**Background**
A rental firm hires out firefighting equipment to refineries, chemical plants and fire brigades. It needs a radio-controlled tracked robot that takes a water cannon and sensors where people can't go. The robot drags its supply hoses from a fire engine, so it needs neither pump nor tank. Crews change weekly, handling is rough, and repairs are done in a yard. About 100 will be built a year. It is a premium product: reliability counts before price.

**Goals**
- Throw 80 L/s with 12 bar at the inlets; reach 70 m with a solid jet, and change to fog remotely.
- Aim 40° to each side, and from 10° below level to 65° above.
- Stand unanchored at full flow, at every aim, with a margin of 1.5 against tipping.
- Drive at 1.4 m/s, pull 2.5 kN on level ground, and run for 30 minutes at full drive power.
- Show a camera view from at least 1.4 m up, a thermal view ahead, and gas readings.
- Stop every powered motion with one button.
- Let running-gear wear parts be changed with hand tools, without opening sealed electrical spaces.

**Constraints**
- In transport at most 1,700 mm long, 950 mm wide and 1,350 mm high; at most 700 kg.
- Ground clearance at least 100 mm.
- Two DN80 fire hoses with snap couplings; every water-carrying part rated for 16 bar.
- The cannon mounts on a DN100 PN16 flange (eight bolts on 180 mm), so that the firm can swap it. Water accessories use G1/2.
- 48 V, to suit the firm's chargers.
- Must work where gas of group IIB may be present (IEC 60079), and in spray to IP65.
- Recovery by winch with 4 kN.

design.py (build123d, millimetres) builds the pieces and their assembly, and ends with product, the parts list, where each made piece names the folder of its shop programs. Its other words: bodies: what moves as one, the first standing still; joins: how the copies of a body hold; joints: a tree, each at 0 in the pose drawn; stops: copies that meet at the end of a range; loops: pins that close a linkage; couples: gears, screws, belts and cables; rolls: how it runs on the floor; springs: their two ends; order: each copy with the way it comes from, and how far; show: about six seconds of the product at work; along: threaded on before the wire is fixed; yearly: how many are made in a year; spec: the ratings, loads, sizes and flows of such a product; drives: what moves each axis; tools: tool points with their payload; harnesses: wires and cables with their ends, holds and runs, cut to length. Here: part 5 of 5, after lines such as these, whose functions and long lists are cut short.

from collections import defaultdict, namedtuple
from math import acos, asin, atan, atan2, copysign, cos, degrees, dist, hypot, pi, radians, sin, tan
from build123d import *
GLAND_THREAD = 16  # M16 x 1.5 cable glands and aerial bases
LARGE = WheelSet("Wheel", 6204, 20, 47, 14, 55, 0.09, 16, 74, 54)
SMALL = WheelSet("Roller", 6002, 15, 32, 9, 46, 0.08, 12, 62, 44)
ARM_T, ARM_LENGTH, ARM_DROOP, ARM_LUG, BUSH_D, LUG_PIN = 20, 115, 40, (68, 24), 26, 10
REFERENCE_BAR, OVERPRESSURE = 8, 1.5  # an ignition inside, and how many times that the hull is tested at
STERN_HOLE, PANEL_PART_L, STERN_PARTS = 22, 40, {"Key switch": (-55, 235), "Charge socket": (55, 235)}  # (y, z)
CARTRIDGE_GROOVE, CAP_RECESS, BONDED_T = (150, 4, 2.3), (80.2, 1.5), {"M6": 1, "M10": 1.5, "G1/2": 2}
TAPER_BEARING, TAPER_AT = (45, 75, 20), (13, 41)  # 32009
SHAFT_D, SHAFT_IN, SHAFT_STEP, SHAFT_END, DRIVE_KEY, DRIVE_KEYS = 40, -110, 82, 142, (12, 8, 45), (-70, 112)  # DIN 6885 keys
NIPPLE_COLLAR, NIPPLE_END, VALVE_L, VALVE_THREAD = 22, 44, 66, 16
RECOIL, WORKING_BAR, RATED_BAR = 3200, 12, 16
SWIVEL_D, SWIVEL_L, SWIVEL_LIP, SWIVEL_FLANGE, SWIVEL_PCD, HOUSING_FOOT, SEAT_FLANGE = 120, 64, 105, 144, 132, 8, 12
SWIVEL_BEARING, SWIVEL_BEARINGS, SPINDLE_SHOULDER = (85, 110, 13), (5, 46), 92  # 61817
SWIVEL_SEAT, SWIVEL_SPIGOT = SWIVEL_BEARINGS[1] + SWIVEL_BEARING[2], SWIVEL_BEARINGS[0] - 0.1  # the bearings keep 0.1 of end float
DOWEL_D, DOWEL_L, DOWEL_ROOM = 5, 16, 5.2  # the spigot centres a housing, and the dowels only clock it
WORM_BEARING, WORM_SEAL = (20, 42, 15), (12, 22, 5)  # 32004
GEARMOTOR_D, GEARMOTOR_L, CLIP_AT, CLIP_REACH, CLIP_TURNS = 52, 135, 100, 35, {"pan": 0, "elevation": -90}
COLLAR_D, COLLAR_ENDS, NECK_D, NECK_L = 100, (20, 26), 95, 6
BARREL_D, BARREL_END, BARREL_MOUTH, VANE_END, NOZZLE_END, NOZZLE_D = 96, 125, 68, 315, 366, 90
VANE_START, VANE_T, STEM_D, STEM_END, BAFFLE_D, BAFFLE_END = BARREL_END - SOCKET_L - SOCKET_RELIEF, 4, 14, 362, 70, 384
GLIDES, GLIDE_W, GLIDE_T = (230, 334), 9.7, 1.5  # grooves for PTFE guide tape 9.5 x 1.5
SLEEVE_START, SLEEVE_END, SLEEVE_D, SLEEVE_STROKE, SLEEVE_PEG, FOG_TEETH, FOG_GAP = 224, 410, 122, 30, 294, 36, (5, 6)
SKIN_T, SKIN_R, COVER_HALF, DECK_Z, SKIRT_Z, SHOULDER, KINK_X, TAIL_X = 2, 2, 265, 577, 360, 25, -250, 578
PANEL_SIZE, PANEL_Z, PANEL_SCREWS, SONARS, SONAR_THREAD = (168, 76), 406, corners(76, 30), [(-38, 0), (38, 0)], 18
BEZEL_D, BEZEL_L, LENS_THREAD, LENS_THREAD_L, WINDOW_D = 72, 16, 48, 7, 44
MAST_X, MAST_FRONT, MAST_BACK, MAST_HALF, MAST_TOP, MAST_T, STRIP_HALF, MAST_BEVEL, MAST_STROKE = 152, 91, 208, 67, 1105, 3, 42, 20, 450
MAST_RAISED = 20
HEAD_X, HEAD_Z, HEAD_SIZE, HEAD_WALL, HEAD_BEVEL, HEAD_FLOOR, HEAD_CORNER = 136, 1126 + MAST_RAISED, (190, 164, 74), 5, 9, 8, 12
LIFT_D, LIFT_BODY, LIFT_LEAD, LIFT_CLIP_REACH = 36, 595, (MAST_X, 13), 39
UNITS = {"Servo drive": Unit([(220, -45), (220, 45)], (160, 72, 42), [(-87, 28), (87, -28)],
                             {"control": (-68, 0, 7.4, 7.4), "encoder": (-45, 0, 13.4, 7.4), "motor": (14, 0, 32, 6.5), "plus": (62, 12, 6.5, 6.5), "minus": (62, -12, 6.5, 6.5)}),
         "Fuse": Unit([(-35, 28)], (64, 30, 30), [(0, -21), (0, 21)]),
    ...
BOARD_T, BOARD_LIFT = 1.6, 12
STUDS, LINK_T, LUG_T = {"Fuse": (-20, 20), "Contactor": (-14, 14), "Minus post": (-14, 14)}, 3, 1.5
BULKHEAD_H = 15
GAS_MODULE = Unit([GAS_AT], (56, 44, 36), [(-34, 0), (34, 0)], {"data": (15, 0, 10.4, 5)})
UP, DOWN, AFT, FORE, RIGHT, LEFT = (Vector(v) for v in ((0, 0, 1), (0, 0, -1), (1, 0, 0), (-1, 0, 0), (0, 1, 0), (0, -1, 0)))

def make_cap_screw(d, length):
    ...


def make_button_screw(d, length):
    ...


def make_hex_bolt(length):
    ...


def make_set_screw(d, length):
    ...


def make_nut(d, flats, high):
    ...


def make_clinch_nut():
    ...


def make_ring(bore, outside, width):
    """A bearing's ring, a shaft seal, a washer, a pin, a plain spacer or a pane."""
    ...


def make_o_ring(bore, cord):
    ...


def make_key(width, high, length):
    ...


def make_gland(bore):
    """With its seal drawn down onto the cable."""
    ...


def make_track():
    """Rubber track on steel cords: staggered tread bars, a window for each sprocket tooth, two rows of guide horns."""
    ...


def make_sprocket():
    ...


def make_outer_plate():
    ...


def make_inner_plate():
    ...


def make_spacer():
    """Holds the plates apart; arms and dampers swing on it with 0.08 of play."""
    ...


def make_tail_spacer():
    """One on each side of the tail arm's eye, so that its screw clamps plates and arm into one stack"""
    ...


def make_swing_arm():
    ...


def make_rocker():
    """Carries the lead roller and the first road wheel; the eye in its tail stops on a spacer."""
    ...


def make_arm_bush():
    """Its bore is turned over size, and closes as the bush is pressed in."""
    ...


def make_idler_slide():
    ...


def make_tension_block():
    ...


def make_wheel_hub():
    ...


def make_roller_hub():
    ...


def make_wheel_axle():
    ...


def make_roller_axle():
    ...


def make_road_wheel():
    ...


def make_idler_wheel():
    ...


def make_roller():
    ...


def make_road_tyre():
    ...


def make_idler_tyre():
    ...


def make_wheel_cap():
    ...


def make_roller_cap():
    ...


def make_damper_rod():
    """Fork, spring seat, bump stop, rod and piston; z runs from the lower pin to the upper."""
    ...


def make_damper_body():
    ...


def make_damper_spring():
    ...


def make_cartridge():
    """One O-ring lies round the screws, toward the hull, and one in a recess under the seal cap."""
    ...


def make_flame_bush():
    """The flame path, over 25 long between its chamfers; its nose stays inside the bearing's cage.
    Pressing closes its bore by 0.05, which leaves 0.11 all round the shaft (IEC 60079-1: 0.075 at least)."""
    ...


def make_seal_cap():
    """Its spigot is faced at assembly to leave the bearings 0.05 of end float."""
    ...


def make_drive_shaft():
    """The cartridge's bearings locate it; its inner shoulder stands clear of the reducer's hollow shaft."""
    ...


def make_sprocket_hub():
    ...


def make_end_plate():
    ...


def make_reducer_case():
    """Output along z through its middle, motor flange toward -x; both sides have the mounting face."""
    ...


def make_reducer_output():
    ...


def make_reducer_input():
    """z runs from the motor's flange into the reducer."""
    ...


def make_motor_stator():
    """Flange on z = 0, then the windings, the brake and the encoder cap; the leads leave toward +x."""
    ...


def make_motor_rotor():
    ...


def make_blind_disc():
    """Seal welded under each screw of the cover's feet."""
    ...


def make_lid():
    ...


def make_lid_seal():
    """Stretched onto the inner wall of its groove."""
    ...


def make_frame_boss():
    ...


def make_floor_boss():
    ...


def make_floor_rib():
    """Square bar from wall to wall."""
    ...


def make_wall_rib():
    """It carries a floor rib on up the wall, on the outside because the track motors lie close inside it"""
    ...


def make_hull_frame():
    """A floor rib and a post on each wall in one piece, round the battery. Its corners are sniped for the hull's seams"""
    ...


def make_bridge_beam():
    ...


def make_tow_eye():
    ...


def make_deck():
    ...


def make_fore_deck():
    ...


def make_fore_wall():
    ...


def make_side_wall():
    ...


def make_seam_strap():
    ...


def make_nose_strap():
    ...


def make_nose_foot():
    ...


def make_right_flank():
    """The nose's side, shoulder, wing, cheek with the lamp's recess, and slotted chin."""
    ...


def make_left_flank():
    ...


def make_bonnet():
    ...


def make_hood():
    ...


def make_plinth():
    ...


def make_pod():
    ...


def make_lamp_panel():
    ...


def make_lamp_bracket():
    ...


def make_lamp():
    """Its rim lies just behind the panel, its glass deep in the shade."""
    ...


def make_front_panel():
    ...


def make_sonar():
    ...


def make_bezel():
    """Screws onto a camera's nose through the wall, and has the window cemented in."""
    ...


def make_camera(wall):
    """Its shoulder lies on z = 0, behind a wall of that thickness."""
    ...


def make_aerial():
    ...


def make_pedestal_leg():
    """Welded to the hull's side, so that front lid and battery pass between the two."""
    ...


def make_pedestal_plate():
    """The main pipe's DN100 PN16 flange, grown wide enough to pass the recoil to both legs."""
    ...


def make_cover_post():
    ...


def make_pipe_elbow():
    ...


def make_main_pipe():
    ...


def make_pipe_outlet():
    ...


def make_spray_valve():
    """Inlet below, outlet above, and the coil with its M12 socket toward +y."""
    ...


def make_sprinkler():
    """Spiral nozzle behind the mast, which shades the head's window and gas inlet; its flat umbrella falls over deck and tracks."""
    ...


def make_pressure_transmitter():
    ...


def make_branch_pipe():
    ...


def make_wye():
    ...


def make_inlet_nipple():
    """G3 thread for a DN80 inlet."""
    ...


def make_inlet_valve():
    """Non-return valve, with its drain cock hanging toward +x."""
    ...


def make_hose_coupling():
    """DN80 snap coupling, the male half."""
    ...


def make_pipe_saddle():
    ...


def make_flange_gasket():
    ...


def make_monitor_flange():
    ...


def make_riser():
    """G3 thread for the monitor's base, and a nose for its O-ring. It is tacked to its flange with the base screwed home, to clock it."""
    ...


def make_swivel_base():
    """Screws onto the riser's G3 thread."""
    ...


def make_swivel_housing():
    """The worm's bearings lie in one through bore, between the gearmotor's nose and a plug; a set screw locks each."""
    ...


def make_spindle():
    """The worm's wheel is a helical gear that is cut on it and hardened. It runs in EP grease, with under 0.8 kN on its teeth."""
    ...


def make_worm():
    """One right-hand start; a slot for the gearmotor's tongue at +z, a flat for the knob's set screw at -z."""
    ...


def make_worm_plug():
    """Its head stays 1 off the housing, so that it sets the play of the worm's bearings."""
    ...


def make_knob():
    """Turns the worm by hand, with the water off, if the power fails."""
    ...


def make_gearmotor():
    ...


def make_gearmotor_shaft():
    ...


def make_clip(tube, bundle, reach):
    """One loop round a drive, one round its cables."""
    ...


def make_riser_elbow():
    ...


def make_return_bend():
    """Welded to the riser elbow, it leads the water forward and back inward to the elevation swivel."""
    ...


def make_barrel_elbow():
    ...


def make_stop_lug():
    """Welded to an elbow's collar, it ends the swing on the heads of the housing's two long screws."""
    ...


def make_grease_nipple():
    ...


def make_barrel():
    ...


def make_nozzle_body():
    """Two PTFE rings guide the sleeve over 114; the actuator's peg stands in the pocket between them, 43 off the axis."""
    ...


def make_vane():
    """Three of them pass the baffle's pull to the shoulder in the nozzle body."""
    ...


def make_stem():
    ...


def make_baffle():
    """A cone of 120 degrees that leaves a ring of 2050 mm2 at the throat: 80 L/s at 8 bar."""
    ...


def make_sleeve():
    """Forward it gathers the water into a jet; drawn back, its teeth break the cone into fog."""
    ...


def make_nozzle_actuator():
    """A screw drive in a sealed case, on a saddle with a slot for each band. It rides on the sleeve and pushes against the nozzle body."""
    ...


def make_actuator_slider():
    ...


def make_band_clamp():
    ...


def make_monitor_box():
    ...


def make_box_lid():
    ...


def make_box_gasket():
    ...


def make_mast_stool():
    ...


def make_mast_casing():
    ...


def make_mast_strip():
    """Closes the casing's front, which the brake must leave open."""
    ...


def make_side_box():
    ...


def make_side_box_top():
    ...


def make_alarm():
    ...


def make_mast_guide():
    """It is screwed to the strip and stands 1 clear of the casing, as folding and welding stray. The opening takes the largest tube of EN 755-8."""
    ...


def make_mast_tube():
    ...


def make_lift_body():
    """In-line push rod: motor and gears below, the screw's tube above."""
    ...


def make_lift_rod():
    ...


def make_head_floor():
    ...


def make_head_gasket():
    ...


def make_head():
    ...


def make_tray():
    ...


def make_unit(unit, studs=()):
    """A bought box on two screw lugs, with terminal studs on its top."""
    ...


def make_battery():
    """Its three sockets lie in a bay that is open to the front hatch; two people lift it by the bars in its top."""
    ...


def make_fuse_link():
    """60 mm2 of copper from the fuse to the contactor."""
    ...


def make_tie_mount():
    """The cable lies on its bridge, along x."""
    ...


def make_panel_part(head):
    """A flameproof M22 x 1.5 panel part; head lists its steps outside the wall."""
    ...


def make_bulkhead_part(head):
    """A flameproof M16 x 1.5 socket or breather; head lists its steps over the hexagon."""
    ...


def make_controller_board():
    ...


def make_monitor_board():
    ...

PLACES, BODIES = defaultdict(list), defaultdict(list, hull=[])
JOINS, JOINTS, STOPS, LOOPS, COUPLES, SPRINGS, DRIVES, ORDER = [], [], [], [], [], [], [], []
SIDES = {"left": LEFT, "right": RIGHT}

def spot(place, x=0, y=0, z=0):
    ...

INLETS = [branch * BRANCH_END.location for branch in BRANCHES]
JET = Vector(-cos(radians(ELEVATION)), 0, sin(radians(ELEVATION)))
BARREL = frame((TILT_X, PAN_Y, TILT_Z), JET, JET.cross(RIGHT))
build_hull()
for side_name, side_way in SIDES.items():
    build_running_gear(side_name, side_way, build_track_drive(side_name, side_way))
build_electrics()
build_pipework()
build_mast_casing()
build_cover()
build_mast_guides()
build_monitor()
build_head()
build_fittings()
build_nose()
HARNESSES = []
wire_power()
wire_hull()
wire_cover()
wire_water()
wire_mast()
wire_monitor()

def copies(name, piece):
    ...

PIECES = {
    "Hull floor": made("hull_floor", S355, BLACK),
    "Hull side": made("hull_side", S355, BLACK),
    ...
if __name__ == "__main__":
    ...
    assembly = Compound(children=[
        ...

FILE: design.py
        *copies("Blind disc", make_blind_disc()),  # Blind disc
        *copies("Floor boss", make_floor_boss()),  # Floor boss
        *copies("Floor rib", make_floor_rib()),  # Floor rib
        *copies("Hull frame", make_hull_frame()),  # Hull frame
        *copies("Wall rib", make_wall_rib()),  # Wall rib
        *copies("Bridge beam", make_bridge_beam()),  # Bridge beam
        *copies("Frame boss", make_frame_boss()),  # Frame boss
        *copies("Lid", make_lid()),  # Lid
        *copies("Inner plate", make_inner_plate()),  # Inner plate
        *copies("Outer plate", make_outer_plate()),  # Outer plate
        *copies("Pedestal leg", make_pedestal_leg()),  # Pedestal leg
        *copies("Mast strip", make_mast_strip()),  # Mast strip
        *copies("Swing arm", make_swing_arm()),  # Swing arm
        *copies("Rocker", make_rocker()),  # Rocker
        *copies("Tow eye", make_tow_eye()),  # Tow eye
        *copies("Nose foot", make_nose_foot()),  # Nose foot
        *copies("Mast stool", make_mast_stool()),  # Mast stool
        *copies("Mast casing", make_mast_casing()),  # Mast casing
        *copies("Side box top", make_side_box_top()),  # Side box top
        *copies("Spacer", make_spacer()),  # Spacer
        *copies("Tail spacer", make_tail_spacer()),  # Tail spacer
        *copies("Wheel hub", make_wheel_hub()),  # Wheel hub
        *copies("Roller hub", make_roller_hub()),  # Roller hub
        *copies("Tension block", make_tension_block()),  # Tension block
        *copies("Cartridge", make_cartridge()),  # Cartridge

        *copies("Seal cap", make_seal_cap()),  # Seal cap
        *copies("Sprocket hub", make_sprocket_hub()),  # Sprocket hub
        *copies("End plate", make_end_plate()),  # End plate
        *copies("Wheel axle", make_wheel_axle()),  # Wheel axle
        *copies("Roller axle", make_roller_axle()),  # Roller axle
        *copies("Inlet nipple", make_inlet_nipple()),  # Inlet nipple
        *copies("Bezel", make_bezel()),  # Bezel
        *copies("Sprocket", make_sprocket()),  # Sprocket
        *copies("Drive shaft", make_drive_shaft()),  # Drive shaft
        *copies("Arm bush", make_arm_bush()),  # Arm bush
        *copies("Flame bush", make_flame_bush()),  # Flame bush
        *copies("Road wheel", make_road_wheel()),  # Road wheel
        *copies("Idler wheel", make_idler_wheel()),  # Idler wheel
        *copies("Wheel cap", make_wheel_cap()),  # Wheel cap
        *copies("Roller cap", make_roller_cap()),  # Roller cap
        *copies("Knob", make_knob()),  # Knob
        *copies("Baffle", make_baffle()),  # Baffle
        *copies("Sleeve", make_sleeve()),  # Sleeve
        *copies("Monitor box", make_monitor_box()),  # Monitor box
        *copies("Box lid", make_box_lid()),  # Box lid
        *copies("Roller", make_roller()),  # Roller
        *copies("Idler slide", make_idler_slide()),  # Idler slide
        *copies("Mast guide", make_mast_guide()),  # Mast guide
        *copies("Road tyre", make_road_tyre()),  # Road tyre
        *copies("Idler tyre", make_idler_tyre()),  # Idler tyre
        *copies("Flange gasket", make_flange_gasket()),  # Flange gasket
        *copies("Box gasket", make_box_gasket()),  # Box gasket
        *copies("Head gasket", make_head_gasket()),  # Head gasket
        *copies("Deck", make_deck()),  # Deck
        *copies("Fore deck", make_fore_deck()),  # Fore deck
        *copies("Side wall", make_side_wall()),  # Side wall
        *copies("Fore wall", make_fore_wall()),  # Fore wall
        *copies("Nose strap", make_nose_strap()),  # Nose strap
        *copies("Seam strap", make_seam_strap()),  # Seam strap
        *copies("Left flank", make_left_flank()),  # Left flank
        *copies("Right flank", make_right_flank()),  # Right flank
        *copies("Bonnet", make_bonnet()),  # Bonnet
        *copies("Pod", make_pod()),  # Pod
        *copies("Side box", make_side_box()),  # Side box
        *copies("Hood", make_hood()),  # Hood
        *copies("Plinth", make_plinth()),  # Plinth
        *copies("Lamp panel", make_lamp_panel()),  # Lamp panel
        *copies("Lamp bracket", make_lamp_bracket()),  # Lamp bracket
        *copies("Front panel", make_front_panel()),  # Front panel
        *copies("Pedestal plate", make_pedestal_plate()),  # Pedestal plate
        *copies("Main pipe", make_main_pipe()),  # Main pipe
        *copies("Pipe saddle", make_pipe_saddle()),  # Pipe saddle
        *copies("Monitor flange", make_monitor_flange()),  # Monitor flange
        *copies("Vane", make_vane()),  # Vane
        *copies("Stem", make_stem()),  # Stem
        *copies("Wye", make_wye()),  # Wye
        *copies("Branch pipe", make_branch_pipe()),  # Branch pipe
        *copies("Riser", make_riser()),  # Riser
        *copies("Swivel base", make_swivel_base()),  # Swivel base
        *copies("Swivel housing", make_swivel_housing()),  # Swivel housing
        *copies("Spindle", make_spindle()),  # Spindle
        *copies("Worm", make_worm()),  # Worm
        *copies("Worm plug", make_worm_plug()),  # Worm plug
        *copies("Riser elbow", make_riser_elbow()),  # Riser elbow
        *copies("Return bend", make_return_bend()),  # Return bend
        *copies("Barrel elbow", make_barrel_elbow()),  # Barrel elbow
        *copies("Stop lug", make_stop_lug()),  # Stop lug
        *copies("Barrel", make_barrel()),  # Barrel
        *copies("Nozzle body", make_nozzle_body()),  # Nozzle body
        *copies("Mast tube", make_mast_tube()),  # Mast tube
        *copies("Head floor", make_head_floor()),  # Head floor
        *copies("Head", make_head()),  # Head
        *copies("Tray", make_tray()),  # Tray
        *copies("Controller board", make_controller_board()),  # Controller board
        *copies("Monitor board", make_monitor_board()),  # Monitor board
        *copies("Track", make_track()),  # Track
        *copies("Damper body", make_damper_body()),  # Damper body
        *copies("Damper rod", make_damper_rod()),  # Damper rod
        *copies("Damper spring", make_damper_spring()),  # Damper spring
        *copies("Damper pin", make_cap_screw(LUG_PIN, 36)),  # Damper pin
        *copies("Reducer case", make_reducer_case()),  # Reducer case
        *copies("Reducer output", make_reducer_output()),  # Reducer output
        *copies("Reducer input", make_reducer_input()),  # Reducer input
        *copies("Track motor", make_motor_stator()),  # Track motor
        *copies("Track motor rotor", make_motor_rotor()),  # Track motor rotor
        *copies("Bearing 6204 outer", make_ring(28.7, LARGE.outside, LARGE.width)),  # Bearing 6204 outer
        *copies("Bearing 6204 inner", make_ring(LARGE.bore, 28.6, LARGE.width)),  # Bearing 6204 inner
        *copies("Bearing 6002 outer", make_ring(20.5, SMALL.outside, SMALL.width)),  # Bearing 6002 outer
        *copies("Bearing 6002 inner", make_ring(SMALL.bore, 20.4, SMALL.width)),  # Bearing 6002 inner
        *copies("Bearing 32009 outer", make_ring(60.1, *TAPER_BEARING[1:])),  # Bearing 32009 outer
        *copies("Bearing 32009 inner", make_ring(TAPER_BEARING[0], 60, TAPER_BEARING[2])),  # Bearing 32009 inner
        *copies("Shaft seal", make_ring(TAPER_BEARING[0], 62, 8)),  # Shaft seal
        *copies("Drive key", make_key(*DRIVE_KEY)),  # Drive key
        *copies("Lid seal", make_lid_seal()),  # Lid seal
        *copies("Spindle O-ring", make_o_ring(83, 3)),  # Spindle O-ring
        *copies("Nozzle O-ring", make_o_ring(85, 3)),  # Nozzle O-ring
        *copies("Guide band", make_ring(NOZZLE_D - 2 * GLIDE_T, NOZZLE_D - 0.1, GLIDE_W - 0.2)),  # Guide band
        *copies("Pipe elbow", make_pipe_elbow()),  # Pipe elbow
        *copies("Inlet valve", make_inlet_valve()),  # Inlet valve
        *copies("Hose coupling", make_hose_coupling()),  # Hose coupling
        *copies("Sprinkler", make_sprinkler()),  # Sprinkler
        *copies("Pipe outlet", make_pipe_outlet()),  # Pipe outlet
        *copies("Spray valve", make_spray_valve()),  # Spray valve
        *copies("Pressure transmitter", make_pressure_transmitter()),  # Pressure transmitter
        *copies("Nozzle actuator", make_nozzle_actuator()),  # Nozzle actuator
        *copies("Actuator slider", make_actuator_slider()),  # Actuator slider
        *copies("Band clamp", make_band_clamp()),  # Band clamp
        *copies("Lift body", make_lift_body()),  # Lift body
        *copies("Lift rod", make_lift_rod()),  # Lift rod
        *copies("Battery", make_battery()),  # Battery
        *copies("Servo drive", make_unit(UNITS["Servo drive"])),  # Servo drive
        *copies("Fuse", make_unit(UNITS["Fuse"], STUDS["Fuse"])),  # Fuse
        *copies("Contactor", make_unit(UNITS["Contactor"], STUDS["Contactor"])),  # Contactor
        *copies("Minus post", make_unit(UNITS["Minus post"], STUDS["Minus post"])),  # Minus post
        *copies("Converter", make_unit(UNITS["Converter"])),  # Converter
        *copies("Radio", make_unit(UNITS["Radio"])),  # Radio
        *copies("Gas module", make_unit(GAS_MODULE)),  # Gas module
        *copies("Camera", make_camera(HEAD_WALL)),  # Camera
        *copies("Thermal imager", make_camera(SKIN_T)),  # Thermal imager
        *copies("Camera window", make_ring(0, WINDOW_D, 3)),  # Camera window
        *copies("Thermal imager window", make_ring(0, WINDOW_D, 3)),  # Thermal imager window
        *copies("Lamp", make_lamp()),  # Lamp
        *copies("Obstacle sensor", make_sonar()),  # Obstacle sensor
        *copies("Sensor nut", make_nut(SONAR_THREAD, 24, 4)),  # Sensor nut
        *copies("Alarm", make_alarm()),  # Alarm
        *copies("Aerial", make_aerial()),  # Aerial
        *copies("Stop button", make_panel_part([(30, 12), (18, 18), (40, 26), (40, 28, 31)])),  # Stop button
        *copies("Button nut", make_nut(STERN_HOLE, 27, 4)),  # Button nut
        *copies("Key switch", make_panel_part([(30, 10), (20, 18)])),  # Key switch
        *copies("Charge socket", make_panel_part([(32, 6), (28, 24)])),  # Charge socket
        *copies("Gland 7", make_gland(7.2)),  # Gland 7
        *copies("Gland 5", make_gland(5.8)),  # Gland 5
        *copies("Gland nut", make_nut(GLAND_THREAD, 19, 4)),  # Gland nut
        *copies("Socket M12 power 4", make_bulkhead_part([(12, BULKHEAD_H)])),  # Socket M12 power 4
        *copies("Socket M12 8", make_bulkhead_part([(12, BULKHEAD_H)])),  # Socket M12 8
        *copies("Socket M12 5", make_bulkhead_part([(12, BULKHEAD_H)])),  # Socket M12 5
        *copies("Breather", make_bulkhead_part([(18, 16)])),  # Breather
        *copies("Cover post", make_cover_post()),  # Cover post
        *copies("Board spacer", make_ring(3.2, 6, BOARD_LIFT)),  # Board spacer
        *copies("Clinch nut", make_clinch_nut()),  # Clinch nut
        *copies("Nut M16x1.5", make_nut(16, 24, 8)),  # Nut M16x1.5
        *copies("Nut M12x1.5", make_nut(12, 18, 6)),  # Nut M12x1.5
        *copies("Lock nut M16", make_nut(16, 24, 8)),  # Lock nut M16
        *copies("Fuse link", make_fuse_link()),  # Fuse link
        *copies("Tie mount", make_tie_mount()),  # Tie mount
        *copies("Nut M8", make_nut(8, 13, 6.8)),  # Nut M8
        *copies("Motor clip", make_clip(GEARMOTOR_D, 11.5, CLIP_REACH)),  # Motor clip
        *copies("Lift clip", make_clip(LIFT_D, 4.6, LIFT_CLIP_REACH)),  # Lift clip
        *copies("Gland 4", make_gland(4.4)),  # Gland 4
        *copies("Swivel gearmotor", make_gearmotor()),  # Swivel gearmotor
        *copies("Swivel gearmotor shaft", make_gearmotor_shaft()),  # Swivel gearmotor shaft
        *copies("Bearing 61817 outer", make_ring(97.6, *SWIVEL_BEARING[1:])),  # Bearing 61817 outer
        *copies("Bearing 61817 inner", make_ring(SWIVEL_BEARING[0], 97.5, SWIVEL_BEARING[2])),  # Bearing 61817 inner
        *copies("Bearing 32004 outer", make_ring(31.1, *WORM_BEARING[1:])),  # Bearing 32004 outer
        *copies("Bearing 32004 inner", make_ring(WORM_BEARING[0], 31, WORM_BEARING[2])),  # Bearing 32004 inner
        *copies("Swivel seal", make_ring(NECK_D, SWIVEL_LIP, SWIVEL_L - SWIVEL_SEAT)),  # Swivel seal
        *copies("Worm seal", make_ring(*WORM_SEAL)),  # Worm seal
        *copies("Grease nipple", make_grease_nipple()),  # Grease nipple
        *copies("Riser O-ring", make_o_ring(83, 3)),  # Riser O-ring
        *copies("Elbow O-ring", make_o_ring(77, 4)),  # Elbow O-ring
        *copies("Cartridge O-ring", make_o_ring(146, 3)),  # Cartridge O-ring
        *copies("Cap O-ring", make_o_ring(75, 2)),  # Cap O-ring
        *copies("Inlet gasket", make_ring(76, 87, 2.5)),  # Inlet gasket
        *copies("Bonded seal M6", make_ring(6.7, 10, BONDED_T["M6"])),  # Bonded seal M6
        *copies("Bonded seal M10", make_ring(10.7, 16, BONDED_T["M10"])),  # Bonded seal M10
        *copies("Sprinkler seal", make_ring(21.5, 28.6, BONDED_T["G1/2"])),  # Sprinkler seal
        *copies("Dowel", make_ring(0, DOWEL_D, DOWEL_L)),  # Dowel
        *copies("Washer M10", make_ring(10.5, 20, 2)),  # Washer M10
        *copies("Thick washer M10", make_ring(10.5, 25, 4)),  # Thick washer M10
        *copies("Bolt M16x40", make_hex_bolt(40)),  # Bolt M16x40
        *copies("Bolt M16x70", make_hex_bolt(70)),  # Bolt M16x70
        *copies("Button screw M4x10", make_button_screw(4, 10)),  # Button screw M4x10
        *copies("Button screw M5x8", make_button_screw(5, 8)),  # Button screw M5x8
        *copies("Button screw M5x10", make_button_screw(5, 10)),  # Button screw M5x10
        *copies("Button screw M5x16", make_button_screw(5, 16)),  # Button screw M5x16
        *copies("Button screw M6x12", make_button_screw(6, 12)),  # Button screw M6x12
        *copies("Screw M3x18", make_cap_screw(3, 18)),  # Screw M3x18
        *copies("Screw M4x10", make_cap_screw(4, 10)),  # Screw M4x10
        *copies("Screw M4x12", make_cap_screw(4, 12)),  # Screw M4x12
        *copies("Screw M6x20", make_cap_screw(6, 20)),  # Screw M6x20
        *copies("Screw M6x70", make_cap_screw(6, 70)),  # Screw M6x70
        *copies("Screw M6x75", make_cap_screw(6, 75)),  # Screw M6x75
        *copies("Screw M8x16", make_cap_screw(8, 16)),  # Screw M8x16
        *copies("Screw M8x25", make_cap_screw(8, 25)),  # Screw M8x25
        *copies("Screw M8x35", make_cap_screw(8, 35)),  # Screw M8x35
        *copies("Screw M10x20", make_cap_screw(10, 20)),  # Screw M10x20
        *copies("Screw M10x25", make_cap_screw(10, 25)),  # Screw M10x25
        *copies("Lid screw M10x30", make_cap_screw(10, 30)),  # Lid screw M10x30
        *copies("Screw M10x30", make_cap_screw(10, 30)),  # Screw M10x30
        *copies("Screw M10x40", make_cap_screw(10, 40)),  # Screw M10x40
        *copies("Screw M10x60", make_cap_screw(10, 60)),  # Screw M10x60
        *copies("Screw M10x80", make_cap_screw(10, 80)),  # Screw M10x80
        *copies("Screw M12x30", make_cap_screw(12, 30)),  # Screw M12x30
        *copies("Set screw M6x8", make_set_screw(6, 8)),  # Set screw M6x8
    ])

product = {
    "name": "Tracked firefighting and reconnaissance robot",
    "yearly": 100,
    "pieces": PIECES,
    "bodies": BODIES,
    "joins": JOINS,
    "joints": JOINTS,
    "stops": STOPS,
    "loops": LOOPS,
    "couples": COUPLES,
    "springs": SPRINGS,
    "drives": DRIVES,
    "harnesses": HARNESSES,
    "order": ORDER,
    "rolls": {"along": FORE, "wheels": [[f"{side} sprocket", f"Sprocket-{k}"] for k, side in enumerate(SIDES, 1)]},
    "tools": [{"on": "Sleeve-1", "at": spot(BARREL, z=SLEEVE_END), "payload_kg": 1.5}],  # the water in the barrel; its recoil is under loads
    "show": [{"move": {"roll": 900}, "seconds": 1.5},
             {"move": {"mast": MAST_STROKE - MAST_RAISED}, "seconds": 1.2},
             {"move": {"pan": 40, "elevation": -30}, "seconds": 1.2},
             {"move": {"pan": -40, "elevation": 20, "sleeve": -SLEEVE_STROKE}, "seconds": 1.6},
             {"move": {"pan": 0, "elevation": 0, "sleeve": 0, "mast": 0}, "seconds": 1.2}],
    "spec": {"grams": 550000,
             "size": [None, 850, 1200 + MAST_RAISED], "volts": 48, "ip": 65,  # the hull is IP67
             "mates": [["Monitor flange-1", "PCD 180"], ["Pipe outlet-1", "G1/2"]],
             "flows": [{"of": "water", "bar": WORKING_BAR, "in": spot(inlet, z=NIPPLE_COLLAR + VALVE_L + 70), "out": spot(BARREL, (BAFFLE_D + NOZZLE_D) / 4, 0, BAFFLE_END)} for inlet in INLETS],
             "loads": [{"on": "Barrel-1", "newtons": RECOIL, "way": -JET, "at": spot(BARREL, z=BARREL_END)},
                       {"on": "Tow eye-2", "newtons": 4000, "way": AFT}, {"in": "Main pipe-1", "bar": RATED_BAR},
                       {"in": "Hull floor-1", "bar": OVERPRESSURE * REFERENCE_BAR}]},  # the type test of Ex d IIB
}
